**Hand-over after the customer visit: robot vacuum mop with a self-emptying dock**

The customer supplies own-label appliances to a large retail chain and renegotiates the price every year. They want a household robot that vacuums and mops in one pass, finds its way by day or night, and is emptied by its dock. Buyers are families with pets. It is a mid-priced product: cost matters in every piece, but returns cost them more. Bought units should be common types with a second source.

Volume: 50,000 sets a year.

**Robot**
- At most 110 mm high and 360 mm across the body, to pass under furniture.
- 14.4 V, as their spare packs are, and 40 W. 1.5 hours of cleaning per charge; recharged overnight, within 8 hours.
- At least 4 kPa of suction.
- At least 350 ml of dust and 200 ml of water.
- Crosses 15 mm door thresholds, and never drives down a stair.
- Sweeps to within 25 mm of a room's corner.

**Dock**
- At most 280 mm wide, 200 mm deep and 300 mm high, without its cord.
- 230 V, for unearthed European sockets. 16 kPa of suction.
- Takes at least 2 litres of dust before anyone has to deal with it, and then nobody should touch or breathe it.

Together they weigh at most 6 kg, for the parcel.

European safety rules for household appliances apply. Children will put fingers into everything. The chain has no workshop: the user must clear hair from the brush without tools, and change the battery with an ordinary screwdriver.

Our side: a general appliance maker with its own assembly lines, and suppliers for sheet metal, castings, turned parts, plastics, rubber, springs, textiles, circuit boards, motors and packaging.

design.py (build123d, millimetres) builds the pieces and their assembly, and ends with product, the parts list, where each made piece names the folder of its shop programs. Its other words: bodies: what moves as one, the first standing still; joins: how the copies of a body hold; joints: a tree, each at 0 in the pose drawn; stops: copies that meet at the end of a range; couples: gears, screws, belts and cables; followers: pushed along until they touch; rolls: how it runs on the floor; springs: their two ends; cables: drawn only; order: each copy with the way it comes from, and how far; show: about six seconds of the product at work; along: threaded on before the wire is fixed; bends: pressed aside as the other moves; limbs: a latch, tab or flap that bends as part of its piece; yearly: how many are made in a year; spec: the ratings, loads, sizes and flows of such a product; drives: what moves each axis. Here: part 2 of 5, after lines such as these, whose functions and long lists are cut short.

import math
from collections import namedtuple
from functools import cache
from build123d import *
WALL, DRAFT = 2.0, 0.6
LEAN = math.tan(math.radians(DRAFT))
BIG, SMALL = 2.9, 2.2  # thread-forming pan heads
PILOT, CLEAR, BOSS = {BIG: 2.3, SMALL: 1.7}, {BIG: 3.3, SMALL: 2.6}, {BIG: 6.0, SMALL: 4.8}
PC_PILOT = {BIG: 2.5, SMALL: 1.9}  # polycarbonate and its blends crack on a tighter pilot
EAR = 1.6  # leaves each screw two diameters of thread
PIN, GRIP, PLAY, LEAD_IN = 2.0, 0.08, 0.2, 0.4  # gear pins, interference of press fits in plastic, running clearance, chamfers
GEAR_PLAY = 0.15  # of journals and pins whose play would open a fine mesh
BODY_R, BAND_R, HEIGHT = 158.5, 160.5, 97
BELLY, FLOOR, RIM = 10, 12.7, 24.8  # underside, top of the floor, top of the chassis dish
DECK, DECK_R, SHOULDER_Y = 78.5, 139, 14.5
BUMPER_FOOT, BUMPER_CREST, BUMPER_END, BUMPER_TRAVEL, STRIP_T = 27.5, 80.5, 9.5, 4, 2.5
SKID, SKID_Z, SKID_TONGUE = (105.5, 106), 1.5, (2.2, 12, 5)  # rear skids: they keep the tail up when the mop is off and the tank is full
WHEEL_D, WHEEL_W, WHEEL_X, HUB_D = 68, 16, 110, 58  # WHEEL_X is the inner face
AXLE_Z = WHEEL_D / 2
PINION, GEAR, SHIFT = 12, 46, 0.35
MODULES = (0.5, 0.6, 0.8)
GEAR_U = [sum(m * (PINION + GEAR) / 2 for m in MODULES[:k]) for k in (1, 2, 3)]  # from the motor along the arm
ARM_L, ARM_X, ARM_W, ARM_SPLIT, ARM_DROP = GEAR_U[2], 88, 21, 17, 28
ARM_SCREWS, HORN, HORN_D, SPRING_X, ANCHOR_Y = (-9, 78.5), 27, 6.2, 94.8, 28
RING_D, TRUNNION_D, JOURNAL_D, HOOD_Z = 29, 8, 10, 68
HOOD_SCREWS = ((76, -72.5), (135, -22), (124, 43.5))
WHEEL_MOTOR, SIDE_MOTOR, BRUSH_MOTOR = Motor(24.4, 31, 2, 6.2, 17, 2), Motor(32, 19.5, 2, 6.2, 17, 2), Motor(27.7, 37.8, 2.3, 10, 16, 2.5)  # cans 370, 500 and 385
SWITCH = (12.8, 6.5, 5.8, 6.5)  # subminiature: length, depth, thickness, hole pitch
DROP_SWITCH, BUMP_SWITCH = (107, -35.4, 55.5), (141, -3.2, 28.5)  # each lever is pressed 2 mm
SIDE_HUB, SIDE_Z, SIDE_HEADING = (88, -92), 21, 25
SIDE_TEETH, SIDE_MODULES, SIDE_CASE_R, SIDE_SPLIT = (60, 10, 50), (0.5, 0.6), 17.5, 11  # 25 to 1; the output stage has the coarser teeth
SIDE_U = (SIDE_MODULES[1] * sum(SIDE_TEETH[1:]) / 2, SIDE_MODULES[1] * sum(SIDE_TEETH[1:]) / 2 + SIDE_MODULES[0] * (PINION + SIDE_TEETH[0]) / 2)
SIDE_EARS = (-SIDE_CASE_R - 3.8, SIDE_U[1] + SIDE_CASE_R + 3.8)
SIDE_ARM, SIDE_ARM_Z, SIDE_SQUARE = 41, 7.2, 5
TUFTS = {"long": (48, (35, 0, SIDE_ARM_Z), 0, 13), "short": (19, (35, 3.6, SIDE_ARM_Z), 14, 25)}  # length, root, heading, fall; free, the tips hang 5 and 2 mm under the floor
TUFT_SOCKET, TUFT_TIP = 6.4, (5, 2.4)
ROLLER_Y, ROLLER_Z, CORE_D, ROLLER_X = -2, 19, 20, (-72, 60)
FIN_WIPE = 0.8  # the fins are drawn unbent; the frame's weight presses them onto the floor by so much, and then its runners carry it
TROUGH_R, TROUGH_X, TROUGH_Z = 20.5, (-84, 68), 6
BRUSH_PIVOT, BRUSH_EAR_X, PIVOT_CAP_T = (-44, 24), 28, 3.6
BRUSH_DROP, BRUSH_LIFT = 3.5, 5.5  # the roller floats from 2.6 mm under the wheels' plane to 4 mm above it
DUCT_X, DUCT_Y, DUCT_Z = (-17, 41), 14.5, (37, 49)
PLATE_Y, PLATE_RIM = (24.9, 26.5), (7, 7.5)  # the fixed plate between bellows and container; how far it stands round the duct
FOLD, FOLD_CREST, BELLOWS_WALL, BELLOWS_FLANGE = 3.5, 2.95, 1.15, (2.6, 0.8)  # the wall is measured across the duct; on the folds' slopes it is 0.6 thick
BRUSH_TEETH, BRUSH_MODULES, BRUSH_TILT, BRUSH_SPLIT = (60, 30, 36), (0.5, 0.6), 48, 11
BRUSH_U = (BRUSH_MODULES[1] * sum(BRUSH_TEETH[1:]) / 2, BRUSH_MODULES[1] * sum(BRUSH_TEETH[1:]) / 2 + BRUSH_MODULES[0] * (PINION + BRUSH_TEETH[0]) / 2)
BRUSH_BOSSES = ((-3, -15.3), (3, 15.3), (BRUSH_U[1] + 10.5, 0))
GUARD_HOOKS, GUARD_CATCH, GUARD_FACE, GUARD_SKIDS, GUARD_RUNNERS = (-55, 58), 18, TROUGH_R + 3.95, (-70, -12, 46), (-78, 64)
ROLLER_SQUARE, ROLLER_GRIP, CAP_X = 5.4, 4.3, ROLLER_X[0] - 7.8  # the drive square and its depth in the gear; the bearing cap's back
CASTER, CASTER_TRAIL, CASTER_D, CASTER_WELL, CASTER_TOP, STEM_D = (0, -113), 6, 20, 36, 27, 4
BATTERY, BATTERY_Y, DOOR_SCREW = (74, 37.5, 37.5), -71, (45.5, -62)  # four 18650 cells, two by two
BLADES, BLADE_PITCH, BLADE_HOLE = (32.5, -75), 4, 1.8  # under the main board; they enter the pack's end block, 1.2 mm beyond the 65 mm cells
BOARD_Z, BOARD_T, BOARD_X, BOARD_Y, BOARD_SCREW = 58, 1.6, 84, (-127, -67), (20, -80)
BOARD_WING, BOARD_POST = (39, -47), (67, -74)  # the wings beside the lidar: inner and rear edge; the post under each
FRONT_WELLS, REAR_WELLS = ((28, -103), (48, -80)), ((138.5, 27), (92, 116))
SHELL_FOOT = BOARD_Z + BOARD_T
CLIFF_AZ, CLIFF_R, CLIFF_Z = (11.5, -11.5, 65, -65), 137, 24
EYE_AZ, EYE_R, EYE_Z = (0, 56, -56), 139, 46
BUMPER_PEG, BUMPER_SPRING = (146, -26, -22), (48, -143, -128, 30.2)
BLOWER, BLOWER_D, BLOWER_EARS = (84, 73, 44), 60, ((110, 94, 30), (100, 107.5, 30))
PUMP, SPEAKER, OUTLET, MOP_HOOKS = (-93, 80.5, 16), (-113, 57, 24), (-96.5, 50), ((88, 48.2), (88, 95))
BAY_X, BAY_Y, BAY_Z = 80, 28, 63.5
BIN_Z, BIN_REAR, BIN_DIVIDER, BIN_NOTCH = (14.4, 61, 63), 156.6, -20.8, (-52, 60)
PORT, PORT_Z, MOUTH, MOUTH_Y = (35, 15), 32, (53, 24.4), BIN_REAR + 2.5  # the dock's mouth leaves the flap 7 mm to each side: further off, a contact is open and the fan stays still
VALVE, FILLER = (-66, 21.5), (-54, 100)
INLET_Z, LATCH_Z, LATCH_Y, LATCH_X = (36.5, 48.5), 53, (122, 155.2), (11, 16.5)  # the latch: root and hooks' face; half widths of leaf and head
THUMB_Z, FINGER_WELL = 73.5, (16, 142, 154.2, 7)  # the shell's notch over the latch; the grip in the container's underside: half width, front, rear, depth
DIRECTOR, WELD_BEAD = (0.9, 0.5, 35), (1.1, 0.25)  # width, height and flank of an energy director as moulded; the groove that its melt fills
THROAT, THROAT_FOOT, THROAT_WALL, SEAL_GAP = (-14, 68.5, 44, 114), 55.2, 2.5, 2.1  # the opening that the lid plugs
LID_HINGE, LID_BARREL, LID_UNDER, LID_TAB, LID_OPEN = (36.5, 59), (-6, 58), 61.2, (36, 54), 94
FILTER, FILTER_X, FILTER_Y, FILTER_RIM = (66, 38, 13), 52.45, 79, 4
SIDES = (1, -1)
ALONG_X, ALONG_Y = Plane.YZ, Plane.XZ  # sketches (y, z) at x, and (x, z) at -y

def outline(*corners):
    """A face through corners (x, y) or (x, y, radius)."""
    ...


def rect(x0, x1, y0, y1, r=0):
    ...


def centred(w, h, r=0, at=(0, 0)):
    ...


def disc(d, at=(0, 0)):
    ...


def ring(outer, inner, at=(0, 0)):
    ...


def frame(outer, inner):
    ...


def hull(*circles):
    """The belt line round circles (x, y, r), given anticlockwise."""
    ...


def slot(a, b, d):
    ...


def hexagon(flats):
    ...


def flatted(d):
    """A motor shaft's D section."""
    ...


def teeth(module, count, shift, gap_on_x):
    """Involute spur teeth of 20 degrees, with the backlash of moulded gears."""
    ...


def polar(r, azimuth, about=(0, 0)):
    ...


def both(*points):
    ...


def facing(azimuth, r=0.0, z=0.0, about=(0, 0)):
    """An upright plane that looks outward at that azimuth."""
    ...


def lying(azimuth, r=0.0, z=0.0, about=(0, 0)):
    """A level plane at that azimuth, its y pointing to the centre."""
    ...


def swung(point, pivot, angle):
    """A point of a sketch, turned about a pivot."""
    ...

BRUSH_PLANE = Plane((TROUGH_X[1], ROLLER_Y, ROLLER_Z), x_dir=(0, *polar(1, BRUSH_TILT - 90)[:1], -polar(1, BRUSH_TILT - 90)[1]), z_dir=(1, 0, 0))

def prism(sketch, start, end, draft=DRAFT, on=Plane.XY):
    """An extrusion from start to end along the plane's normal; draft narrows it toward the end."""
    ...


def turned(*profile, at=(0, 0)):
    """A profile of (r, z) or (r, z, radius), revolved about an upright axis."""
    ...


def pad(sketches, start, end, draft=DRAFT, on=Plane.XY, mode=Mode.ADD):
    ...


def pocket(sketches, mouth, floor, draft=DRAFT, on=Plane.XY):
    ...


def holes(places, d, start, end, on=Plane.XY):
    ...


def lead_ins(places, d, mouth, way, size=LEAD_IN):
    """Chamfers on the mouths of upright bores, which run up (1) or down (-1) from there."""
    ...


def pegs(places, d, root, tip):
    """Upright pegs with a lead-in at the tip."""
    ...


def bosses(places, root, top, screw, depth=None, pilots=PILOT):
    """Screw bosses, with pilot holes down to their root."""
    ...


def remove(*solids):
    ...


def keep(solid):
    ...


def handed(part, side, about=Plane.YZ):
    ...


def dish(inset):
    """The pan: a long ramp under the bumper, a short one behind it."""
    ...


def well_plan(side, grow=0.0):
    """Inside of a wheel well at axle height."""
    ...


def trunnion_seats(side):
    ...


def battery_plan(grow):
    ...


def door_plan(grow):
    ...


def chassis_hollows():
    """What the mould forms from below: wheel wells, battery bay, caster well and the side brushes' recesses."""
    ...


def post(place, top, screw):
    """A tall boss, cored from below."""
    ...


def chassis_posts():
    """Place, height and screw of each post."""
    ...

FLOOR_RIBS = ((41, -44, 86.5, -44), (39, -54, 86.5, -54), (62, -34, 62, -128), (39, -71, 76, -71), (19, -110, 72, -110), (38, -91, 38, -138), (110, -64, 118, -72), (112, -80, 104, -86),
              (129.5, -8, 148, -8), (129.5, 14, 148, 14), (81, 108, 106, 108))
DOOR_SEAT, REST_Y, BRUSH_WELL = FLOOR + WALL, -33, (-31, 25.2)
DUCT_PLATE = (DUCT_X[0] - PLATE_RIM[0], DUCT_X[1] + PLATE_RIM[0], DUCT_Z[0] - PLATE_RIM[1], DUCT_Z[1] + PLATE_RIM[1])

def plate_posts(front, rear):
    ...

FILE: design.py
def make_chassis():
    roof, wells = FLOOR + BATTERY[2] + 0.2 + WALL, [(p, BOARD_Z) for p in both(*FRONT_WELLS)] + [(p, SHELL_FOOT) for p in both(*REAR_WELLS)]
    pivot_y, pivot_z = BRUSH_PIVOT
    x, _, seat, axis = BUMPER_SPRING
    switch_pegs = both((BUMP_SWITCH[0] + SWITCH[3] / 2, BUMP_SWITCH[1]))
    with BuildPart() as chassis:
        # everything that stands on the floor, trimmed to the pan
        add([prism(well_plan(side, WALL), AXLE_Z, BELLY, -DRAFT) for side in SIDES])
        pad([disc(34, p) for p in both(SIDE_HUB)], BELLY, SIDE_Z, 2)
        pad(battery_plan(0.8 + WALL), BELLY, roof)
        pad(door_plan(WALL), BELLY, FLOOR + WALL, 0)
        pad([disc(13, p) for p in both(DOOR_SCREW)], BELLY, DOOR_SEAT + WALL)
        pad(disc(CASTER_WELL + 2 * WALL, CASTER), BELLY, CASTER_TOP + WALL, 1)
        pad(disc(STEM_D + 4.4, CASTER), CASTER_TOP + WALL, CASTER_TOP + 9)
        add([prism(disc(10.8, place), BELLY, top) for place, top in wells])
        add([post(*p) for p in chassis_posts()])
        pad([disc(9.4, p) for p in both(BOARD_POST)], BELLY, BOARD_Z - 10)
        pad([lying(azimuth, CLIFF_R) * centred(22, 11, 1.5) for azimuth in CLIFF_AZ], BELLY, CLIFF_Z)
        pad(ring(24, 20, SPEAKER[:2]), BELLY, SPEAKER[2])
        pad([slot((s * BUMPER_PEG[0], BUMPER_PEG[1]), (s * BUMPER_PEG[0], BUMPER_PEG[2]), 4.2) for s in SIDES], BUMPER_FOOT + 1 - 0.1 / LEAN, BUMPER_FOOT + 1)
        pad([disc(3.6, p) for p in switch_pegs], BELLY + 6, BUMP_SWITCH[2])
        pegs(switch_pegs, 2.2, BUMP_SWITCH[2], BUMP_SWITCH[2] + 3)
        pad([lying(azimuth, EYE_R) * rect(-1.1, 1.1, -5.3, -1.8) for azimuth in EYE_AZ], BELLY, EYE_Z)
        pad([lying(azimuth, EYE_R) * rect(-0.6, 0.6, -4.8, -3) for azimuth in EYE_AZ], EYE_Z, EYE_Z + 1.4, 0)  # keys that aim the obstacle sensors
        pad([centred(9.2, 7, at=(s * x, seat - 1.3)) - centred(5.4, 7, at=(s * x, seat - 3.3)) for s in SIDES], BELLY, axis + 3.5)
        pad([centred(1.6, 5, at=(s * x, seat - 2.2)) for s in SIDES], BELLY, axis - 2.6)
        # the container bay: side walls, front wall and runners; the right wall holds the container against the blower's gasket
        bay = rect(-BAY_X - 2.3, BAY_X + 2.3, BAY_Y - 2.3, 170) - rect(-BAY_X + 0.55, BAY_X - 0.2, BAY_Y + 0.2, 171)
        add(prism(bay, BELLY, BAY_Z - 4) & prism(disc(2 * 155.8), BELLY, BAY_Z))
        pad([rect(r - 0.8, r + 0.8, BAY_Y - 1, 116) for r in (-72, -25, 25, 72)], FLOOR, BIN_Z[0], 0)
        # saddles and rests of the brush frame
        pad([rect(s * (BRUSH_EAR_X + 2.3), s * (BRUSH_EAR_X + 5.8), pivot_y - 4, pivot_y + 5) for s in SIDES], BELLY, pivot_z)
        pad([rect(s * (BRUSH_EAR_X - 4), s * (BRUSH_EAR_X + 2), REST_Y - 1.8, REST_Y) for s in SIDES], BELLY, swung((REST_Y, pivot_z - 3), BRUSH_PIVOT, -BRUSH_DROP)[1])
        pad([rect(s * 21, s * 22.4, -50, -32) for s in SIDES], BELLY, 19)
        pad([slot((s * x0, y0), (s * x1, y1), 1.5) for x0, y0, x1, y1 in FLOOR_RIBS for s in SIDES], BELLY, 20)
        keep(dish(1) + prism(disc(2 * BODY_R), RIM, HEIGHT, 0))
        add(dish(0) - dish(FLOOR - BELLY) - bay_mouth())
        add(prism(ring(312.6, 309.8), RIM, RIM + 2.8, 0) & prism(rect(-170, 170, SHOULDER_Y + 6, 128), RIM, 40, 0))  # locates the shell
        pad([disc(6.2, p) for p in both(DOOR_SCREW)], DOOR_SEAT + 1, DOOR_SEAT + 9.3)
        bosses(both(BOARD_SCREW), roof, BOARD_Z, SMALL, pilots=PC_PILOT)
        add([prism(rect(x - 2.5, x + 2.5, y - 15, y + 7.5), RIM - 2, BELLY) - dish(1) for x, y in both(SKID)])  # sockets of the rear skids
        # hollows and openings
        remove(*chassis_hollows())
        pocket(door_plan(0.2), BELLY, FLOOR, 0)
        holes(both(DOOR_SCREW), 9.3, FLOOR, DOOR_SEAT)
        remove(*(seat for side in SIDES for seat in trunnion_seats(side)))
        pocket(rect(-85, 85, *BRUSH_WELL), BELLY - 1, FLOOR + 1, 0)  # the brush frame hangs through here
        pocket([rect(skid - 2, skid + 2, GUARD_FRONT - SKID_L - 1.5, GUARD_FRONT) for skid in GUARD_SKIDS], BELLY - 1, FLOOR + 1, 0)
        pocket([rect(x - 7.5, x + 7.5, 24, BAY_Y + 1.2) for x in GUARD_HOOKS], BAY_Z, BELLY)
        x0, x1, sill, _ = DUCT_PLATE  # the duct plate slides down into two grooved posts
        pocket(rect(x0 - 2.1, x1 + 2.7, BAY_Y - 4, BAY_Y + 2), BAY_Z, DUCT_Z[1], 0)
        pad(plate_posts(PLATE_Y[0] - 2, BAY_Y + 0.45), RIM, DUCT_Z[1])
        pad(plate_posts(BRUSH_WELL[1], BAY_Y + 0.45), RIM, FLOOR, 0)
        pocket(rect(x0 + 3, x1 - 3, BAY_Y - 6, BAY_Y + 2), sill, BAY_Z, -DRAFT)
        pocket(rect(x0 - 0.1, x1 + 0.1, PLATE_Y[0] - 0.05, PLATE_Y[1] + 0.1), sill, BAY_Z, -DRAFT)
        pocket(rect(BAY_X - 2, BAY_X + 4, BLOWER[1] - 20, BLOWER[1] + 20), BAY_Z, BLOWER[2] - 20)
        pocket(rect(-BAY_X - 4, -BAY_X + 2, 42, 52), BAY_Z, VALVE[1] - 4)  # water tube
        pocket(centred(9, 14, 1, BLADES), roof, roof - WALL, 0)
        remove(*(prism(disc(7.3, place), BELLY, top - WALL) for place, top in wells), *(prism(disc(PC_PILOT[screw], place), top, top - 8.5, 0) for place, top, screw in chassis_posts()))
        remove(*(prism(disc(CLEAR[BIG], place), top - WALL, top, 0) for place, top in wells),
               *(prism(disc(PILOT[screw] + 1.2, place), BELLY, top - 9.7) for place, top, screw in chassis_posts() if top > BELLY + 13))
        pocket([disc(6, p) for p in both(BOARD_POST)], BELLY, BOARD_Z - 12)
        pocket([centred(*SKID_TONGUE[:2], at=p) for p in both(SKID)], BELLY, BELLY + SKID_TONGUE[2], 0)
        pocket([lying(azimuth, CLIFF_R) * centred(18.4, 7.4, 0.5) for azimuth in CLIFF_AZ], BELLY, CLIFF_Z)
        holes(both(DOOR_SCREW), PC_PILOT[BIG], DOOR_SEAT, DOOR_SEAT + 8.2)
        holes(both(SIDE_HUB), 13, SIDE_Z - WALL, SIDE_Z)
        holes([CASTER], STEM_D + PLAY, CASTER_TOP, CASTER_TOP + 9)
        lead_ins([CASTER], STEM_D + PLAY, CASTER_TOP, 1)
        holes([SPEAKER[:2]] + [polar(6, 60 * k, SPEAKER) for k in range(6)], 2.5, BELLY, SPEAKER[2])
        holes([OUTLET], 3.2, BELLY, FLOOR)
        pocket([centred(3.4, 8.6, at=(p[0] - math.copysign(0.9, p[0]), p[1])) for p in both(*MOP_HOOKS)], BELLY, FLOOR, 0)
        for side in SIDES:
            pocket(disc(4.3, BRUSH_PIVOT), side * (BRUSH_EAR_X + 2), side * (BRUSH_EAR_X + 6), 0, ALONG_X)
    return chassis.part


def bay_mouth():
    """The pan's rim is cut away where the container slides out."""
    return prism(rect(-BAY_X + 0.2, BAY_X - 0.2, 90, 170), BELLY, 40, -1) - prism(disc(2 * 138.5), BELLY - 1, 41, 0)


def make_battery_door():
    with BuildPart() as door:
        pad(door_plan(0), BELLY, FLOOR, 0)
        pad([disc(8.9, p) for p in both(DOOR_SCREW)], FLOOR, DOOR_SEAT, 0)
        holes(both(DOOR_SCREW), 6, BELLY, FLOOR)  # the heads lie flush
        holes(both(DOOR_SCREW), CLEAR[BIG], FLOOR, DOOR_SEAT)
        pocket([centred(40, 1.6, at=(0, BATTERY_Y + y)) for y in (-8, -4, 0)], BELLY, BELLY + 0.5, 0)  # grip
    return door.part


SKID_T = SKID_TONGUE[0] + GRIP


def make_rear_skid():
    """A runner with a ramp at each end, behind the mop. Its tongue is pressed into the chassis, up to the shoulders."""
    half, top = (SKID_TONGUE[1] + GRIP) / 2, BELLY + SKID_TONGUE[2] - 0.3
    with BuildPart() as skid:
        pad(outline((-15, BELLY), (-15, BELLY - 0.8), (-5, SKID_Z, 8), (3.5, SKID_Z, 5), (7.3, BELLY), (half, BELLY), (half, top, 1), (-half, top, 1), (-half, BELLY)), 0, SKID_T, 0)
    return skid.part


def make_caster_fork():
    """Its cheeks are skids, which lead a threshold's edge down to the roller."""
    top, axle = CASTER_TOP - 0.1, CASTER_D / 2
    skid = outline((-14, top - 3), (12.5, top - 3), (CASTER_TRAIL + 4, 3.5, 3.5), (0, 3.5, 8), (-14, BELLY + 0.8))
    with BuildPart() as fork:
        pad(disc(33), top - 1.5, top - 3.7, 0)
        pad(disc(STEM_D + 4), top - 1.5, top, 0)
        for side in SIDES:
            cheek = prism(rect(side * 6.2, side * 9.2, -13.6, 13), top - 3.7, 0)
            add(cheek & prism(skid, -10, 10, 0, ALONG_X))
        holes([(0, 0)], STEM_D - GRIP, top, top - 3.7)
        lead_ins([(0, 0)], STEM_D - GRIP, top - 3.7, 1)
        holes([(CASTER_TRAIL, axle)], 3 - GRIP, -10, 10, ALONG_X)
    return fork.part


def make_caster_roller():
    r = CASTER_D / 2
    with BuildPart() as roller:
        add(turned((1.57, 0), (1.63, -6), (3.2, -6), (3.3, -1), (r - 2.9, -1), (r - 2.7, -5.5), (r - 1.2, -5.5), (r, -1.5), (r, 0), (r - 0.02, 1.5), (r - 1.2, 5.5), (r - 2.7, 5.5),
                   (r - 2.9, 1), (3.3, 1), (3.2, 6), (1.63, 6)))
    return roller.part


STEM_L, STEM_GROOVE = 15, (12.9, 13.55)


def make_caster_stem():
    r, (low, high) = STEM_D / 2, STEM_GROOVE
    with BuildPart() as stem:
        add(turned((0, -1.3), (3.5, -1.3, 0.3), (3.5, 0, 0.2), (r, 0), (r, low), (1.6, low), (1.6, high), (r, high), (r, STEM_L, 0.3), (0, STEM_L)))
    return stem.part


# ================================================================ robot: gears and wheel modules
def cluster(wheel, pinion, wheel_t, pinion_t):
    """A wheel of (module, teeth) with a pinion on it, to run on a pin."""
    with BuildPart() as gear:
        pad(teeth(*wheel, -SHIFT, True), 0, wheel_t, 0)
        pad(teeth(*pinion, SHIFT, False), wheel_t, wheel_t + pinion_t, 0)
        pocket(ring(wheel[0] * (wheel[1] - 11), 6.5), 0, wheel_t - 1.8, 0)
        if pinion[0] * pinion[1] > 12:
            pocket(ring(pinion[0] * (pinion[1] - 8), 6), wheel_t + pinion_t, wheel_t, 1)
        holes([(0, 0)], PIN + GEAR_PLAY, 0, wheel_t + pinion_t)
    return gear.part


def motor_pinion(motor):
    with BuildPart() as pinion:
        pad(teeth(MODULES[0], PINION, SHIFT, False), 0, 3.8, 0)
        pocket(flatted(motor.shaft - GRIP / 2), 0, 3.8, 0)
        lead_ins([(0, 0)], motor.shaft, 0, 1, 0.3)
    return pinion.part


def make_motor_pinion():
    return motor_pinion(WHEEL_MOTOR)


def make_brush_pinion():
    return motor_pinion(BRUSH_MOTOR)


def make_first_gear():
    return cluster((MODULES[0], GEAR), (MODULES[1], PINION), 3, 4.7)


def make_second_gear():
    return cluster((MODULES[1], GEAR), (MODULES[2], PINION), 4, 6)


def make_side_cluster_gear():
    return cluster((SIDE_MODULES[0], SIDE_TEETH[0]), (SIDE_MODULES[1], SIDE_TEETH[1]), 3, 4.6)


def make_brush_cluster_gear():
    return cluster((BRUSH_MODULES[0], BRUSH_TEETH[0]), (BRUSH_MODULES[1], BRUSH_TEETH[1]), 3.5, 4.6)


GEAR_Z, HEX = (4, 7.5, 12, 17.5), (8, 27.3, 34)  # faces of the three stages in the arm; the axle's hexagon: flats, from, to


def make_axle_gear():
    low, top = GEAR_Z[2:]
    with BuildPart() as gear:
        pad(teeth(MODULES[2], GEAR, -SHIFT, True), low, top, 0)
        pocket(ring(MODULES[2] * (GEAR - 9), 13), top, low + 2.5)
        pad(disc(8), low, 7.2)
        pad(disc(JOURNAL_D), top, HEX[1])
        pad(hexagon(HEX[0]), HEX[1], HEX[2])
        pocket(disc(5), 7.2, HEX[2] - 9.5)
        pocket(disc(PILOT[BIG]), HEX[2], HEX[2] - 9.5)
    return gear.part


def arm_plan(grow=0.0):
    motor, axle, tail = (0, 0, 15.5 + grow), (ARM_L, 0, 22 + grow), (ARM_SCREWS[1], 0, 6 + grow)
    return hull(motor, axle, tail, axle)


def wheel_arm(side):
    """The gear case that swings about its motor."""
    with BuildPart() as arm:
        pad(arm_plan(0.2), 0, ARM_SPLIT)
        pad(slot((0, 12), (0, HORN), 8), 0, 2.5, 0)
        pad(ring(HORN_D, 2.6, (0, HORN)), 2.5, ARM_W - 0.5)
        pocket(arm_plan(-1.7), ARM_SPLIT, WALL)
        pad(ring(RING_D, WHEEL_MOTOR.d + 0.6), 0, -3, 0)
        pad(disc(5.5, (GEAR_U[0], 0)), WALL, GEAR_Z[0] - 0.2, 0)
        pad(disc(5.5, (GEAR_U[1], 0)), WALL, GEAR_Z[1] - 0.2)
        pad(disc(11.6, (ARM_L, 0)), WALL, GEAR_Z[2] - 0.2)
        pocket(disc(8 + PLAY + 0.05, (ARM_L, 0)), GEAR_Z[2], 6.8)
        pocket(disc(7.4, (ARM_L, 0)), 6.8, WALL)
        holes([(u, 0) for u in GEAR_U[:2]], PIN + 0.04, ARM_SPLIT, 1.3)
        for u, d, z in zip(GEAR_U, (PIN, PIN, 8 + PLAY), GEAR_Z):
            lead_ins([(u, 0)], d, z - 0.2, -1)
        bosses([(u, 0) for u in ARM_SCREWS], WALL, ARM_SPLIT, SMALL)
        motor_holes(WHEEL_MOTOR, 0, WALL)
    return handed(arm.part, side, Plane.XZ)


def make_left_wheel_arm():
    return wheel_arm(1)


def make_right_wheel_arm():
    return wheel_arm(-1)


def motor_holes(motor, low, top, u=0.0):
    holes([(u, 0)], motor.boss + PLAY, low, top)
    holes([(u, s * motor.pitch / 2) for s in SIDES], motor.thread + 0.3, low, top)


def make_arm_cover():
    under = ARM_W - WALL
    with BuildPart() as cover:
        pad(arm_plan(), ARM_SPLIT, ARM_W)
        pocket(arm_plan(-1.9), ARM_SPLIT, under, 0)
        lip = frame(arm_plan(-1.85), arm_plan(-3)) & rect(-5, 22, -30, 30)
        pad(list(lip.faces()), under, ARM_SPLIT - 2, 1)
        pad([disc(7.4, (u, 0)) for u in ARM_SCREWS], under, ARM_SPLIT, 0)
        pad(disc(3.2), under, GEAR_Z[0] + 3.8)  # keeps the pinion on its shaft
        pad(disc(5.2, (GEAR_U[0], 0)), under, GEAR_Z[0] + 7.9)
        pad([disc(5.2, (GEAR_U[1], 0)), disc(13, (ARM_L, 0))], under, GEAR_Z[3] + 0.2, 0)
        pad(disc(14, (ARM_L, 0)), ARM_W, HEX[1] - 0.3)
        pad(ring(TRUNNION_D, 4.4), ARM_W, ARM_W + 3, 0)
        pocket(disc(JOURNAL_D + PLAY, (ARM_L, 0)), ARM_SPLIT, HEX[1])
        holes([(u, 0) for u in GEAR_U[:2]], PIN + 0.1, 10, ARM_W - 1.4)
        for u, d, z in zip(GEAR_U, (PIN + 0.1, PIN + 0.1, JOURNAL_D + PLAY), (GEAR_Z[0] + 7.9, GEAR_Z[3] + 0.2, GEAR_Z[3] + 0.2)):
            lead_ins([(u, 0)], d, z, 1)
        holes([(u, 0) for u in ARM_SCREWS], CLEAR[SMALL], ARM_SPLIT, under)
        holes([(u, 0) for u in ARM_SCREWS], 4.8, under, ARM_W)
    return cover.part


WHEEL_Z = (WHEEL_X - ARM_X, WHEEL_X - ARM_X + WHEEL_W)  # along the axle, from the arm's inner face


def make_wheel_hub():
    low, top = WHEEL_Z
    web = HEX[2]
    with BuildPart() as hub:
        add(turned((HUB_D / 2 - 2, low), (HUB_D / 2, low), (HUB_D / 2 - 0.2, top), (HUB_D / 2 - 2.2, top), (HUB_D / 2 - 3, web + WALL), (0, web + WALL), (0, web), (HUB_D / 2 - 2.2, web)))
        pad([lying(60 * k, 16) * centred(1.4, 22) for k in range(6)], web, web - 4)
        pad(disc(13.4), web, HEX[1])
        pocket(hexagon(HEX[0] + 0.15), HEX[1], web)
        lead_ins([(0, 0)], HEX[0], HEX[1], 1, 1)
        holes([(0, 0)], CLEAR[BIG], web, top)
    return hub.part


def make_tyre():
    low, top = WHEEL_Z
    middle, blocks, depth = (low + top) / 2, 20, 3
    with BuildPart() as tyre:
        add(turned((HUB_D / 2, low), (AXLE_Z - 0.3, low, 1), (AXLE_Z, middle), (AXLE_Z - 0.3, top, 1), (HUB_D / 2 - 0.2, top)))
        for face in (low, top):  # the grooves meet in the middle, so that a sill's edge can drop in
            pocket([lying(360 * (k + 0.5) / blocks, AXLE_Z) * centred(3.6, 2 * depth) for k in range(blocks)], face, middle, 1)
    return tyre.part


def horn_at(angle):
    return swung((-ARM_L, AXLE_Z + HORN), (-ARM_L, AXLE_Z), -angle)


def hood_skin(side=1):
    arch = prism(disc(WHEEL_D + 7, (0, AXLE_Z)), side * (WHEEL_X - 3), side * 140, 0, ALONG_X) & prism(well_plan(side, WALL), AXLE_Z, 80)
    return prism(well_plan(side, WALL), AXLE_Z, HOOD_Z) + (arch & prism(rect(side * (WHEEL_X - 3), side * 140, -30, 30), HOOD_Z - 1, 80))


ANCHOR_SHELF, ANCHOR_BARB, SWITCH_LEAD = AXLE_Z + HORN - 1, AXLE_Z + HORN + 2.5, (104.6, -23.5)
ANCHOR_RIB = (1.4, 6)  # thickness and depth of the two ribs under the shelf


def spring_slot():
    return prism(rect(SPRING_X - 4.4, SPRING_X + 4.4, -ARM_L - 7, ANCHOR_Y + 8.3, 1), ANCHOR_SHELF, HOOD_Z, -DRAFT)


def anchor_window():
    """Under the barb, so that the mould needs no slide."""
    return prism(rect(SPRING_X - 1.9, SPRING_X + 1.9, ANCHOR_Y + 3.9, ANCHOR_Y + 5.9), ANCHOR_BARB, ANCHOR_SHELF - WALL, -DRAFT)


def wheel_hood(side):
    """Closes the wheel well, and carries the arm's stops, the spring's anchor and the drop switch. The spring is hooked from above, through the slot."""
    under, (switch_x, switch_y, switch_z) = HOOD_Z - WALL, DROP_SWITCH
    (stop_y, stop_z), seat = horn_at(ARM_DROP), switch_z + SWITCH[2]
    peg, screw = ((switch_x + s * SWITCH[3] / 2, switch_y) for s in SIDES)
    with BuildPart() as hood:
        add(hood_skin())
        pad([slot(p, q, 7.4) for p, q in zip(HOOD_SCREWS, ((87, -71), (129, -22), (124, 37)))], AXLE_Z, AXLE_Z + WALL, 0)
        pad(rect(79.8, 88, -73.2, -70.4), AXLE_Z, AXLE_Z + 14)  # braces the front tab
        remove(prism(well_plan(1), AXLE_Z, under), prism(disc(WHEEL_D + 3, (0, AXLE_Z)), WHEEL_X - 1, 140, 0, ALONG_X) & prism(well_plan(1), AXLE_Z, 80) & prism(rect(WHEEL_X - 0.8, 140, -30, 30), under - 1, 80))
        remove(*trunnion_seats(1))
        holes(HOOD_SCREWS, CLEAR[BIG], AXLE_Z, AXLE_Z + WALL)
        pad(rect(100, 108.6, -1, 1), under, AXLE_Z + 22.05)  # the arm rests here
        pad(rect(87, 90.3, stop_y + 3.95, stop_y + 12), under, stop_z - 2)  # and drops to here
        pad(rect(SPRING_X - 4, SPRING_X + 4, ANCHOR_Y, 37), ANCHOR_SHELF, ANCHOR_SHELF - WALL, 0)  # the spring's anchor: a shelf on two ribs, and a peg with a barb
        pad([rect(SPRING_X + s * (4 - ANCHOR_RIB[0]), SPRING_X + s * 4, ANCHOR_Y, 37) for s in SIDES], ANCHOR_SHELF - WALL, ANCHOR_SHELF - WALL - ANCHOR_RIB[1])
        remove(spring_slot())
        pad(centred(4, 4, 0, (SPRING_X, ANCHOR_Y + 2)), ANCHOR_SHELF, ANCHOR_BARB + 2.5)
        pad(rect(SPRING_X - 1.5, SPRING_X + 1.5, ANCHOR_Y + 3, ANCHOR_Y + 5.4), ANCHOR_BARB, ANCHOR_BARB + 2.5, 0)
        remove(anchor_window())
        pad(disc(BOSS[SMALL], screw), HOOD_Z, HOOD_Z + 1.2, 0)
        bosses([screw], under, seat, SMALL, HOOD_Z + 1.2 - seat)
        pad(disc(3.6, peg), under, seat)
        pegs([peg], 2.2, seat, seat - 3)
        holes([SWITCH_LEAD], 7, under, HOOD_Z)  # passes the plug of the switch's lead
    return handed(hood.part, side)


def make_left_wheel_hood():
    return wheel_hood(1)


def make_right_wheel_hood():
    return wheel_hood(-1)


# ================================================================ robot: side brushes
def side_plan(grow=0.0):
    return slot((0, 0), (SIDE_U[1], 0), 2 * (SIDE_CASE_R + grow))


def side_ears():
    return slot((SIDE_EARS[0], 0), (SIDE_EARS[1], 0), 7)


def make_side_gear_case():
    with BuildPart() as case:
        pad(side_plan(), SIDE_SPLIT, 0)
        chamfer(case.faces().sort_by(Axis.Z)[0].edges(), 1.1)
        pad(side_ears(), SIDE_SPLIT, SIDE_SPLIT - EAR, 0)
        pocket(side_plan(-1.6), SIDE_SPLIT, WALL)
        pad(disc(12.6), 0, -4)
        pad(disc(12), WALL, WALL + 0.4, 0)
        pad(disc(4, (SIDE_U[0], 0)), WALL, WALL + 0.3, 0)
        pad(disc(3, (SIDE_U[1], 0)), WALL, 6.5)  # keeps the pinion on its shaft
        holes([(0, 0)], 8 + GEAR_PLAY, -4, 3)
        holes([(SIDE_U[0], 0)], PIN + 0.02, 3, 0.5)
        lead_ins([(0, 0)], 8 + GEAR_PLAY, WALL + 0.4, -1)
        holes([(u, 0) for u in SIDE_EARS], CLEAR[BIG], SIDE_SPLIT - EAR, SIDE_SPLIT)
    return case.part


def make_side_gear_cover():
    top = SIDE_SPLIT + WALL
    with BuildPart() as cover:
        pad([side_plan(), side_ears()], SIDE_SPLIT, top, 0)
        pad(list((frame(side_plan(-1.7), side_plan(-2.8)) & rect(SIDE_U[1] - 4, 60, -20, 20)).faces()), SIDE_SPLIT, SIDE_SPLIT - 2, 0)
        pad(list((frame(side_plan(-1.7), side_plan(-2.8)) & rect(-20, 4, -20, 20)).faces()), SIDE_SPLIT, SIDE_SPLIT - 2, 0)
        pad(disc(5, (SIDE_U[0], 0)), SIDE_SPLIT, SIDE_SPLIT - 0.7, 0)
        holes([(0, 0)], 3 + GEAR_PLAY, SIDE_SPLIT, top)
        holes([(SIDE_U[0], 0)], PIN + 0.04, SIDE_SPLIT - 1, top - 0.4)
        lead_ins([(0, 0)], 3 + GEAR_PLAY, SIDE_SPLIT, 1)
        lead_ins([(SIDE_U[0], 0)], PIN + 0.04, SIDE_SPLIT - 0.7, 1)
        holes([(u, 0) for u in SIDE_EARS], CLEAR[BIG], SIDE_SPLIT, top)
        motor_holes(SIDE_MOTOR, SIDE_SPLIT, top, SIDE_U[1])
    return cover.part


def make_side_output_gear():
    """Its square carries the brush's torque, so the screw can't be turned loose."""
    with BuildPart() as gear:
        pad(teeth(SIDE_MODULES[1], SIDE_TEETH[2], -SHIFT, True), WALL + 0.5, 6.5, 0)
        pocket(ring(24, 8), 6.5, 4.5, 0)
        pad(disc(3), 6.5, SIDE_SPLIT + WALL - 0.2, 0)
        pad(disc(8), WALL + 0.5, -4.2, 0)
        pad(centred(SIDE_SQUARE, SIDE_SQUARE, 0.5), -4.2, -11.5)
        holes([(0, 0)], PILOT[SMALL], -11.5, 3)
    return gear.part


def tuft_plane(kind, side=1):
    """A tuft leaves its root along this plane's normal."""
    _, (x, y, z), heading, fall = TUFTS[kind]
    way = Vector(1, 0, 0).rotate(Axis.Y, fall).rotate(Axis.Z, side * heading)
    return Plane((x, side * y, z), x_dir=Vector(0, 1, 0).rotate(Axis.Z, side * heading), z_dir=way)

def bristle_tuft(kind, bent=True):
    """Straight as it is moulded in; beyond its socket the floor bends it up."""
    length, (_, _, root), _, fall = TUFTS[kind]
    slope = math.radians(fall)
    lift = bent * (length * math.tan(slope) - root / math.cos(slope) + TUFT_TIP[1] / 2)
    stations = [(0, 0), *((TUFT_SOCKET + 0.5 + u * (length - TUFT_SOCKET - 0.5), lift * u * u * (3 - u) / 2) for u in (0, 0.25, 0.5, 0.75, 1)[::1 if bent else 4])]
    section = lambda along, up: centred(*(2.2 + (tip - 2.2) * along / length for tip in TUFT_TIP), 0.8, (0, up))
    with BuildPart() as tuft:
        add(Solid.make_loft([(Plane.XY.offset(along) * section(along, up)).outer_wire() for along, up in stations], ruled=True))
    return tuft.part


def side_brush(side):
    """A hub with one swept rubber arm, moulded over the roots of two tufts."""
    shoulder = SIDE_Z - 11.5
    spine = Edge.make_three_point_arc((3.4, 2), (22, 3.9), (SIDE_ARM - 4, 1.6))
    flanks = [[spine.position_at(t) + spine.tangent_at(t).rotate(Axis.Z, 90) * s * (3.2 - 0.6 * t) for t in (0, 0.5, 1)] for s in SIDES]
    arm = Face(Wire([*(Edge.make_three_point_arc(*f) for f in flanks), *(Edge.make_line(flanks[0][k], flanks[1][k]) for k in (0, 2))]))
    with BuildPart() as brush:
        add(turned((0, SIDE_ARM_Z - 2.3), (4.5, SIDE_ARM_Z - 2.3), (7.6, SIDE_ARM_Z), (7.5, shoulder + 0.6), (5.5, shoulder + 2.5), (5.3, SIDE_Z - 4.3), (0, SIDE_Z - 4.3)))
        pad(arm, SIDE_ARM_Z, SIDE_ARM_Z + 2.3, 8)
        pad(arm, SIDE_ARM_Z, SIDE_ARM_Z - 2.4, 8)
        add([prism(centred(5.2, 4.2, 1.6), -1.5, TUFT_SOCKET, 0, tuft_plane(kind)) for kind in TUFTS])
        pocket(centred(SIDE_SQUARE + 0.1, SIDE_SQUARE + 0.1, 0.5), SIDE_Z - 4.3, shoulder)
        holes([(0, 0)], CLEAR[SMALL], shoulder, 0)
        holes([(0, 0)], 5, shoulder - WALL, 0)
        remove(*(tuft_plane(kind) * bristle_tuft(kind, False) for kind in TUFTS))
    return handed(brush.part, side, Plane.XZ)


def make_left_side_brush():
    return side_brush(1)


def make_right_side_brush():
    return side_brush(-1)


# ================================================================ robot: main brush
def trough_section(r, low=TROUGH_Z):
    """An arch about the roller, whose walls flare to the floor."""
    flare = r + (ROLLER_Z - low) * math.tan(math.radians(1.5))
    return (disc(2 * r, (ROLLER_Y, ROLLER_Z)) & rect(-60, 60, ROLLER_Z, 60)) + outline((ROLLER_Y - flare, low), (ROLLER_Y + flare, low), (ROLLER_Y + r, ROLLER_Z), (ROLLER_Y - r, ROLLER_Z))


EAR_ROOT = ROLLER_Y - TROUGH_R - 2.8


def frame_skin():
    chimney = prism(rect(DUCT_X[0] - 3.5, DUCT_X[1] + 3.5, ROLLER_Y - 3, DUCT_Y + 1), ROLLER_Z, DUCT_Z[1] + 3) & prism(rect(-50, 50, -50, DUCT_Y), 0, 60, 0)
    return (prism(trough_section(TROUGH_R + WALL), *TROUGH_X, 0, ALONG_X) & prism(rect(TROUGH_X[0], 80, -50, 50), TROUGH_Z, 60)) + chimney


def trough():
    x0, x1 = TROUGH_X
    return prism(trough_section(TROUGH_R), x0 - 2, x1, 0, ALONG_X) & prism(rect(x0 - 5, x1 - 1.8, -50, 50), TROUGH_Z, 60)


def duct_mouth():
    return prism(rect(*DUCT_X, *DUCT_Z, 2), -DUCT_Y, 3 - DUCT_Y, on=ALONG_Y)


def frame_end_holes():
    return [prism(disc(d, p), 0, -WALL - 0.5, 0, BRUSH_PLANE) for p, d in (((0, 0), 13), *((p, CLEAR[SMALL]) for p in BRUSH_BOSSES[:2]))]


def make_brush_frame():
    (x0, x1), (pivot_y, pivot_z) = TROUGH_X, BRUSH_PIVOT
    gusset = outline((EAR_ROOT, TROUGH_Z), (EAR_ROOT + 2, TROUGH_Z), (EAR_ROOT + 2, pivot_z), (EAR_ROOT - 2, pivot_z))
    with BuildPart() as cradle:
        add(frame_skin())
        for side in SIDES:
            ear = prism(hull((pivot_y, pivot_z, 3), (ROLLER_Y - TROUGH_R, pivot_z, 3)) + gusset, 0, side * 40, 0, ALONG_X)
            add(ear & prism(centred(4, 120, at=(side * BRUSH_EAR_X, 0)), pivot_z + 4, 0))
            pad(disc(4, BRUSH_PIVOT), side * BRUSH_EAR_X, side * (BRUSH_EAR_X + 8), 0, ALONG_X)
            pad([centred(12, 3, at=(x, ROLLER_Y + side * (TROUGH_R + 2.3))) for x in GUARD_HOOKS], TROUGH_Z, GUARD_CATCH)
        remove(trough())
        rib = prism(trough_section(TROUGH_R + 0.5) - trough_section(TROUGH_R - 1.5, 0), x0, x1, 0, ALONG_X)
        add(rib & prism(rect(CAP_X + 2.8, CAP_X + 4.8, -50, 50), ROLLER_Z + TROUGH_R + 1, TROUGH_Z, 0.5))  # holds the bearing cap
        pocket(rect(DUCT_X[0] - 1.5, DUCT_X[1] + 1.5, ROLLER_Y - 1, DUCT_Y - WALL), ROLLER_Z, DUCT_Z[1] + 1)
        remove(duct_mouth(), *frame_end_holes())
    return cradle.part


def guard_windows():
    """Under the hooks, so that the mould needs no slides."""
    return [rect(x - 5, x + 5, ROLLER_Y + side * (GUARD_FACE - 2.6), ROLLER_Y + side * (GUARD_FACE + 0.3)) for x in GUARD_HOOKS for side in SIDES]


GUARD_FRONT, SKID_L = ROLLER_Y - 27, 9


def skid_flanks(x):
    return prism(centred(2.4, 100, at=(x, 0)), TROUGH_Z - WALL, 30)


def make_brush_guard():
    (x0, x1), low, front = TROUGH_X, TROUGH_Z - WALL, GUARD_FRONT
    with BuildPart() as guard:
        pad([rect(x0, x1 - 0.3, front, ROLLER_Y + 24.5, 3), *(centred(13.6, 6, 1, (x, ROLLER_Y + 23.4)) for x in GUARD_HOOKS)], low, TROUGH_Z, 0)
        pocket(rect(ROLLER_X[0] - 1, ROLLER_X[1] + 1, ROLLER_Y - 16.5, ROLLER_Y + 15.5, 2), low, TROUGH_Z, 0)
        pocket(guard_windows(), low, TROUGH_Z, 0)
        skid = outline((front + 3, low), (front, low), (front - SKID_L, BELLY + 0.8), (front - SKID_L, BELLY + 2), (front - SKID_L + 1.5, BELLY + 2), (front + 3, TROUGH_Z + 2))
        add([prism(skid, x - 2, x + 2, 0, ALONG_X) & skid_flanks(x) for x in GUARD_SKIDS])  # lift the frame over a threshold
        runner = outline((ROLLER_Y - 16, low), (ROLLER_Y - 5, FIN_WIPE, 12), (ROLLER_Y + 5, FIN_WIPE, 12), (ROLLER_Y + 16, low))
        add([prism(runner, x - 2, x + 2, 0, ALONG_X) & prism(centred(2.4, 100, at=(x, 0)), low, -1) for x in GUARD_RUNNERS])  # carry it on the floor
        for side in SIDES:  # a pull of 20 N at one edge cams the hooks out
            face = GUARD_FACE
            hook = [(face + 0.25, low), (face + 1.65, low), (face + 1.1, GUARD_CATCH + 3.4), (face + 0.3, GUARD_CATCH + 3.4), (face - 0.8, GUARD_CATCH + 1.1), (face - 0.8, GUARD_CATCH + 0.35), (face + 0.1, GUARD_CATCH - 0.15)]
            for x in GUARD_HOOKS:
                add(prism(outline(*((ROLLER_Y + side * y, z) for y, z in hook)), x - 5, x + 5, 0, ALONG_X) & prism(centred(8, 100, at=(x, 0)), low, 30))
        pad([rect(ROLLER_X[0], ROLLER_X[1], ROLLER_Y + s * 19.3, ROLLER_Y + s * 20.6) for s in SIDES], TROUGH_Z, TROUGH_Z + 2.5, 0)  # locates it in the frame
        pad(rect(CAP_X - 2.2, CAP_X - 0.2, ROLLER_Y - 18, ROLLER_Y + 18), TROUGH_Z, TROUGH_Z + 6)  # keeps the bearing cap in
    return guard.part


SCRAPER = ((0, 0), (3.5, 0), (3.5, -1), (1.6, -1), (-1.5, -4), (-2.3, -4), (0, -1))  # section, from the guard's underside; the floor bends its lip with the fins


def make_scraper():
    with BuildPart() as scraper:
        pad(outline(*SCRAPER), *ROLLER_X, 0, ALONG_X)
    return scraper.part


def duct_plan(grow):
    """The duct's section, about its own middle."""
    return centred(DUCT_X[1] - DUCT_X[0] + 2 * grow, DUCT_Z[1] - DUCT_Z[0] + 2 * grow, 2 + grow)


def bellows_body(wall):
    """Two folds between the flanges; without a wall, the passage."""
    reach, flange = PLATE_Y[0] - DUCT_Y, BELLOWS_FLANGE[1]
    half = [(0, 0), (flange, 0), (FOLD_CREST, FOLD), (2 * FOLD_CREST - flange, 0)]
    stations = half + [(reach - z, out) for z, out in reversed(half)]
    return Solid.make_loft([(Plane.XY.offset(z) * duct_plan(out + wall)).outer_wire() for z, out in stations], ruled=True)


def make_bellows():
    """TPE of 20 Shore A, soft enough for the frame to float by its weight.
    One flange is cemented, on primer, to the floating frame, the other to the fixed duct plate; its folds unroll to 16.5 mm, and the full lift asks for 13."""
    reach, (width, flange) = PLATE_Y[0] - DUCT_Y, BELLOWS_FLANGE
    with BuildPart() as bellows:
        add(bellows_body(BELLOWS_WALL))
        pad(duct_plan(width), 0, flange, 0)
        pad(duct_plan(width), reach, reach - flange, 0)
        remove(bellows_body(0))
    return bellows.part


def make_duct_plate():
    """It stands still in the chassis, so the container's seal doesn't move when the brush floats."""
    (x0, x1, z0, z1), thick = DUCT_PLATE, PLATE_Y[1] - PLATE_Y[0]
    with BuildPart() as plate:
        pad(centred(x1 - x0, z1 - z0, 1), 0, thick, 0)
        pad([centred(x1 - x0 - 9, 1.4, at=(0, s * ((z1 - z0) / 2 - 0.7))) for s in SIDES], 0, -3.5)
        pocket(duct_plan(0), 0, thick, 0)
    return plate.part


def make_inlet_gasket():
    """Round the container's inlet and the studs of its flap; it also pushes the container out when the latch lets go."""
    width, height = DUCT_X[1] - DUCT_X[0], DUCT_Z[1] - DUCT_Z[0] + 4.6
    return die_cut(frame(centred(width + 7, height + 7, 4), centred(width, height, 2)), 3)


def brush_case_plan(grow=0.0):
    out, cluster_, motor = (0, 0, 14 + grow), (BRUSH_U[0], 0, 17.8 + grow), (BRUSH_U[1], 0, 14 + grow)
    return hull(out, cluster_, motor, cluster_)


def make_brush_gear_case():
    with BuildPart() as case:
        pad([brush_case_plan(), *(disc(5.6, p) for p in BRUSH_BOSSES[:2])], BRUSH_SPLIT, 0)
        pocket(brush_case_plan(-1.7), BRUSH_SPLIT, WALL)
        bosses(BRUSH_BOSSES[2:], WALL, BRUSH_SPLIT, SMALL)
        pad(disc(12.7), 0, -1.8, 0)
        pad([disc(13), disc(5.5, (BRUSH_U[0], 0))], WALL, WALL + 0.2, 0)
        holes([(0, 0)], JOURNAL_D + PLAY, -2, 3)
        holes([(BRUSH_U[0], 0)], PIN + 0.04, 3, 0.5)
        lead_ins([(0, 0)], JOURNAL_D + PLAY, WALL + 0.2, -1)
        pocket([disc(PILOT[SMALL] + 0.12, p) for p in BRUSH_BOSSES[:2]], BRUSH_SPLIT, 0)
        motor_holes(BRUSH_MOTOR, 0, WALL, BRUSH_U[1])
    return case.part


def make_brush_gear_cover():
    top = BRUSH_SPLIT + WALL
    with BuildPart() as cover:
        pad([brush_case_plan(), *(disc(5.6, p) for p in BRUSH_BOSSES[:2])], BRUSH_SPLIT, top, 0)
        pad(list((frame(brush_case_plan(-1.8), brush_case_plan(-2.9)) & rect(-20, 2, -20, 20)).faces()), BRUSH_SPLIT, BRUSH_SPLIT - 2, 0)
        pad(disc(8), BRUSH_SPLIT, 8.7, 0)
        pad(disc(5.5, (BRUSH_U[0], 0)), BRUSH_SPLIT, BRUSH_SPLIT - 0.4, 0)
        holes([(0, 0)], 5 + PLAY, 8, top)
        holes([(BRUSH_U[0], 0)], PIN + 0.1, BRUSH_SPLIT - 1, top - 0.4)
        lead_ins([(0, 0)], 5 + PLAY, 8.7, 1)
        lead_ins([(BRUSH_U[0], 0)], PIN + 0.1, BRUSH_SPLIT - 0.4, 1)
        holes(BRUSH_BOSSES, CLEAR[SMALL], BRUSH_SPLIT, top)
    return cover.part


def make_roller_gear():
    """The gear whose square socket takes the roller."""
    with BuildPart() as gear:
        pad(teeth(BRUSH_MODULES[1], BRUSH_TEETH[2], -SHIFT, True), 2.3, 6.3, 0)
        pad(disc(JOURNAL_D), 2.3, -4, 0)
        pad(disc(7.4), 6.3, 8.5, 0)
        pad(disc(5), 8.5, BRUSH_SPLIT + WALL - 0.2, 0)
        pocket(centred(ROLLER_SQUARE + 0.3, ROLLER_SQUARE + 0.3, 0.6), -4, 4)
        lead_ins([(0, 0)], 6, -4, 1, 0.6)
        holes([(0, 0)], 2, BRUSH_SPLIT + WALL, 5.5)
    return gear.part


ROLLER_L, CORE_BORE = ROLLER_X[1] - ROLLER_X[0], CORE_D - 3


def make_roller_core():
    with BuildPart() as core:
        pad(ring(CORE_D, CORE_BORE), 0, ROLLER_L, 0)
    return core.part


def make_roller_sleeve():
    """Four rubber fins in a chevron, which gathers dirt to the middle."""
    half, twist = ROLLER_L / 2, 30
    fins = [lying(45 + 90 * k) * rect(-0.7, 0.7, CORE_D / 2 + 0.5, ROLLER_Z - 0.02) for k in range(4)]
    with BuildPart() as sleeve:
        pad(ring(CORE_D + 2.6, CORE_D), 0, ROLLER_L, 0)
        add([Solid.extrude_linear_with_rotation(Plane.XY.offset(half) * Rot(0, 0, -twist / 2) * fin, (0, 0, half), (0, 0, way * half), way * twist) for fin in fins for way in SIDES])
    return sleeve.part


def roller_end():
    with BuildPart() as end:
        pad(disc(25), 0, WALL, 0)
        r = CORE_BORE / 2 - 0.06
        add(turned((r - 1.5, 0), (r, 0), (r, -2.4), (r - LEAD_IN, -3), (r - 1.5, -3)))
    return end.part


def make_roller_drive_end():
    with BuildPart() as end:
        add(roller_end())
        pad(centred(ROLLER_SQUARE, ROLLER_SQUARE, 0.7), WALL, TROUGH_X[1] - ROLLER_X[1] - 4 + ROLLER_GRIP)
        pocket(disc(2.4), 0, 6.8)
    return end.part


def make_roller_idle_end():
    with BuildPart() as end:
        add(roller_end())
        pad(disc(6.5), 0, -5.2)
        pad(disc(5), WALL, 2.9, 0)
        holes([(0, 0)], 3 - GRIP / 2, 2.9, -3.8)
    return end.part


def make_bearing_cap():
    """Comes out with the roller, once the guard is off."""
    section = Pos(-ROLLER_Y, -ROLLER_Z) * trough_section(TROUGH_R - 0.15)
    with BuildPart() as cap:
        pad(section, 0, 2.5, 0)
        pad(disc(12), 2.5, 5, 0)
        holes([(0, 0)], 7 - GRIP, 5, 1.6)
        holes([(0, 0)], 5.5, 1.6, 1)
        lead_ins([(0, 0)], 7 - GRIP, 5, -1)
    return cap.part


def pivot_seat():
    return prism(disc(4.3), -4.7, -11, 0, ALONG_Y)


def make_pivot_cap():
    with BuildPart() as cap:
        pad(rect(-4.5, 4.5, -3.8, 10.7, 1), 0, PIVOT_CAP_T)
        remove(pivot_seat())
        holes([(0, 0)], CLEAR[BIG], 0, PIVOT_CAP_T)
    return cap.part


# ================================================================ robot: container and mop
def bin_plan(inset=0.0):
    half, front, (notch_x, notch_y) = BAY_X - 0.2 - inset, BAY_Y + 0.4 + inset, BIN_NOTCH
    plan = outline((notch_x + inset, front, 1), (half, front, 4 - inset), (half, BIN_REAR - inset), (-half, BIN_REAR - inset), (-half, notch_y + inset, 1), (notch_x + inset, notch_y + inset, 1))
    return (plan & disc(2 * (BODY_R - 0.4 - inset))).face()


def bin_skin():
    return prism(bin_plan(), BIN_Z[1], BIN_Z[0])


def bin_face(y, z):
    """Where the front wall, at y on top, stands at height z."""
    return y + LEAN * (BIN_Z[1] - z)


FLAP_PEGS = {"inlet": ((DUCT_X[0] + DUCT_X[1]) / 2, INLET_Z[1] + 2.2, 20), "port": (0, PORT_Z + PORT[1] / 2 + 2.5, 12)}  # x, z, half pitch


def bin_openings():
    """Inlet and water valve at the front, filter outlet at the side, emptying port at the rear."""
    front, rear, side = facing(0), facing(180), facing(90)
    peg_holes = lambda name, plane, start: [prism(disc(2, (FLAP_PEGS[name][0] + s * FLAP_PEGS[name][2], FLAP_PEGS[name][1])), start, start - 3.4, 0, plane) for s in SIDES]
    return [(front, [prism(rect(DUCT_X[0] + 1, DUCT_X[1] - 1, *INLET_Z, 2), -BAY_Y, -BAY_Y - 3.4, 0, front), *peg_holes("inlet", front, -BAY_Y)]),
            (front, [prism(disc(8, VALVE), -BIN_NOTCH[1], -BIN_NOTCH[1] - 3.2, 0, front)]),
            (side, [prism(disc(28, BLOWER[1:]), BAY_X, BAY_X - 3.4, 0, side)]),
            (rear, [prism(centred(*PORT, 3, (0, PORT_Z)), BIN_REAR, BIN_REAR - 3.4, 0, rear), *peg_holes("port", rear, BIN_REAR)])]


def latch_notch():
    return prism(rect(-LATCH_X[1] - 2.2, LATCH_X[1] + 2.2, 150, 160), BIN_Z[1], LATCH_Z - WALL)


def tank_seam(width, height, draft=0):
    """A ridge along the middle of the rim and of the wall between water and dust."""
    low, top, half = BIN_Z[1], BIN_Z[1] + height, width / 2
    rim = prism(bin_plan(1 - half), low, top, draft) - prism(bin_plan(1 + half), low, top, -draft)
    divider = prism(rect(BIN_DIVIDER - half, BIN_DIVIDER + half, BAY_Y + 1, BIN_REAR - 0.6), low, top, draft)
    return (rim + divider - prism(rect(-LATCH_X[1] - 2.2, LATCH_X[1] + 2.2, 150, 160), low, top, 0)).solid()


def throat_plan(grow):
    x0, x1, y0, y1 = THROAT
    return rect(x0 - grow, x1 + grow, y0 - grow, y1 + grow, max(3 + grow, 0.5))


BIN_FLOOR = BIN_Z[0] + 1.8
APRON_Z = BIN_FLOOR + FILTER[1] - FILTER_RIM  # the filter's window ends here


def make_container(welded=True):
    """Moulded with an energy director, which welding melts into the groove of the top."""
    low, top, _ = BIN_Z
    face, half, land = THROAT[1] - 0.4, FILTER[0] / 2, MOUTH[0] / 2 + 3.5
    with BuildPart() as body:
        add(bin_skin())
        pad(outline(*both((land, BIN_REAR)), *both((land + 3, BIN_REAR - 3.6))[::-1]), top, low)  # a flat land for the dock's gasket
        pocket(bin_plan(1.8), top, BIN_FLOOR)
        pad(rect(BIN_DIVIDER - 1.1, BIN_DIVIDER + 1.1, BAY_Y + 1.4, BIN_REAR - 1.2), low + 1, top)  # water on the right, dust on the left
        # the clean chamber: all air reaches the outlet through the filter's window
        ends = [rect(face + 1, BAY_X - 1, y - 1.2, y + 1.2) for y in (FILTER_Y + s * (half - 2) for s in SIDES)]
        pad([rect(face, face + THROAT_WALL, FILTER_Y - half - 0.5, FILTER_Y + half + 0.5), *ends], low + 1, top)
        pocket(rect(face - 3, THROAT[1] + THROAT_WALL + 0.05, FILTER_Y - half - 3, FILTER_Y + half + 3), top, APRON_Z)
        pocket(rect(face - 3, face + 5, FILTER_Y - half + FILTER_RIM, FILTER_Y + half - FILTER_RIM), APRON_Z, BIN_FLOOR + FILTER_RIM)
        for side in SIDES:  # the filter's foot stands between these
            pad(rect(FILTER_X + 2, FILTER_X + 11, FILTER_Y + side * (half + 0.2), FILTER_Y + side * (half + 1.7)), BIN_FLOOR, BIN_FLOOR + 10)
            pad(rect(FILTER_X - 1.6, FILTER_X, FILTER_Y + side * 16, FILTER_Y + side * 28), BIN_FLOOR, BIN_FLOOR + 4)
        half_grip, front, rear, depth = FINGER_WELL
        pad(rect(-half_grip - 1.8, half_grip + 1.8, front - 1.8, rear + 1.2), low + 1, low + depth + 1.8)
        pocket(rect(-half_grip, half_grip, front, rear, 2), low, low + depth)
        remove(latch_notch())
        add(tank_seam(*WELD_BEAD) if welded else tank_seam(*DIRECTOR))
        remove(*(cut for _, cuts in bin_openings() for cut in cuts))
    return body.part


def lid_plan(grow=0.0):
    (a, b), (c, d) = LID_BARREL, LID_TAB
    return (throat_plan(1 + grow) + rect(a - grow, b + grow, LID_HINGE[0] - grow, THROAT[2]) + rect(c - grow, d + grow, THROAT[3], THROAT[3] + 6 + grow, 1)).face()


def latch_well():
    return prism(rect(-LATCH_X[1] - 0.4, LATCH_X[1] + 0.4, LATCH_Y[0] - 0.3, 160), BIN_Z[2], LATCH_Z)


HINGE_CAP = (5, 8.4, 1.2)
HINGE_CAPS = [(x + way * (0.3 + HINGE_CAP[0] / 2), LID_HINGE[0]) for x, way in zip(LID_BARREL, (-1, 1))]


def make_container_top():
    """The hinge and the finger well are sunk in it, and shut off from the dust below."""
    _, low, top = BIN_Z
    (a, b), (hinge_y, hinge_z), (_, apron, front, rear) = LID_BARREL, LID_HINGE, THROAT
    swing, well = top - hinge_z + 0.3, lambda wall: rect(LID_TAB[0] - 3 - wall, LID_TAB[1] + 3 + wall, rear + THROAT_WALL - wall, rear + 15 + wall, 1 + wall)
    with BuildPart() as cover:
        pad(bin_plan(), low, top, 0)
        pad(rect(-LATCH_X[1] - 2.2, LATCH_X[1] + 2.2, LATCH_Y[0] - WALL, BIN_REAR + 1), low, LATCH_Z - WALL)
        keep(prism(bin_plan(), top, 0))
        pad(disc(23, FILLER), low, low - 3, 0)
        pad(throat_plan(THROAT_WALL), low, THROAT_FOOT)
        pad(rect(apron, apron + THROAT_WALL - 0.1, FILTER_Y - FILTER[0] / 2, FILTER_Y + FILTER[0] / 2), THROAT_FOOT + 1, APRON_Z)
        pad(rect(a - 1.9, b + 1.9, hinge_y - swing - 1.6, front - 1), low, hinge_z - swing - 1.6)
        pad(rect(a - 5.2, b + 5.2, hinge_y - 3.3, hinge_y + 3.3), low, hinge_z - 3.3)
        pad(rect(a - 7, b + 7, hinge_y - swing - 1.5, front - 1), low, low - 0.8, 0)
        pad(well(1.6), low, low - 3.4)
        pad([rect(-77.8, -76.6, 72, 118), rect(-48, -24, BAY_Y + 2.4, BAY_Y + 3.6), rect(76.6, 77.8, 119, 130), rect(67, 75, BAY_Y + 2.4, BAY_Y + 3.6)], low, low - 2, 0)  # locate it for welding
        pocket(lid_plan(0.3), top, LID_UNDER, 0)
        pocket(throat_plan(0), LID_UNDER, THROAT_FOOT)
        pocket(well(0), top, low - 1.8)
        pocket(rect(a - 0.3, b + 0.3, hinge_y - swing, front - THROAT_WALL), top, hinge_z - swing)
        pocket([centred(HINGE_CAP[0] + 0.2, HINGE_CAP[1] + 0.2, at=p) for p in HINGE_CAPS], top, top - HINGE_CAP[2], 0)
        pocket(disc(3.3, LID_HINGE) + rect(hinge_y - 1.65, hinge_y + 1.65, hinge_z, top), a - 3.6, b + 3.6, 0, ALONG_X)
        remove(latch_well(), tank_seam(*WELD_BEAD))
        pegs(both((5.5, LATCH_Y[0] + 4)), 3, LATCH_Z, LATCH_Z + 3)
        pad(rect(-0.8, 0.8, LATCH_Y[1] - 10, LATCH_Y[1] - 1), LATCH_Z, LATCH_Z + 2, 0)  # stops the latch before it is overstrained
        holes([FILLER], 19, top, top - 2.6)
        holes([FILLER], 14, top, low - 3)
    return cover.part


def make_hinge_cap():
    """Welded in over one of the lid's pins."""
    length, width, thick = HINGE_CAP
    with BuildPart() as cap:
        pad(centred(length, width, 0.4), 0, -thick, 0)
        pad(rect(length / 2 - 3.1, length / 2, -1.55, 1.55), -thick, LID_HINGE[1] + 1.7 - BIN_Z[2], 0)
    return cap.part


def make_container_lid():
    (hinge_y, hinge_z), (a, b), top = LID_HINGE, LID_BARREL, BIN_Z[2]
    r, rim = top - hinge_z, BIN_FLOOR + FILTER[1]
    finger = outline((FILTER_X - 8, LID_UNDER), (FILTER_X + 0.08, LID_UNDER), (FILTER_X, rim - 1.4), (FILTER_X - 3, rim - 5), (FILTER_X - 7.8, rim - 5))
    with BuildPart() as lid:
        pad(lid_plan(), LID_UNDER, top, 0)
        pad(disc(2 * r, LID_HINGE) & rect(0, hinge_y, hinge_z, top), a, b, 0, ALONG_X)
        pocket(disc(2 * (LID_UNDER - hinge_z), LID_HINGE), a + 2, b - 2, 0, ALONG_X)
        for x, way in ((a, 1), (b, -1)):
            pad([disc(5, LID_HINGE), rect(hinge_y, hinge_y + 2.5, hinge_z, top)], x, x + 2 * way, 0, ALONG_X)
            pad(disc(3, LID_HINGE), x, x - 3.2 * way, 0, ALONG_X)
        pad(frame(throat_plan(0.03 - SEAL_GAP), throat_plan(-1.3 - SEAL_GAP)), LID_UNDER, THROAT_FOOT + 0.6)  # carries the seal
        for y in (FILTER_Y - 20, FILTER_Y + 20):  # these cam the filter onto its gasket
            add(prism(finger, -y - 2, 2 - y, 0, ALONG_Y) & prism(centred(200, 1.5, at=(0, y)), LID_UNDER, rim - 6))
    return lid.part


LATCH_TOP = LATCH_Z + 6.6
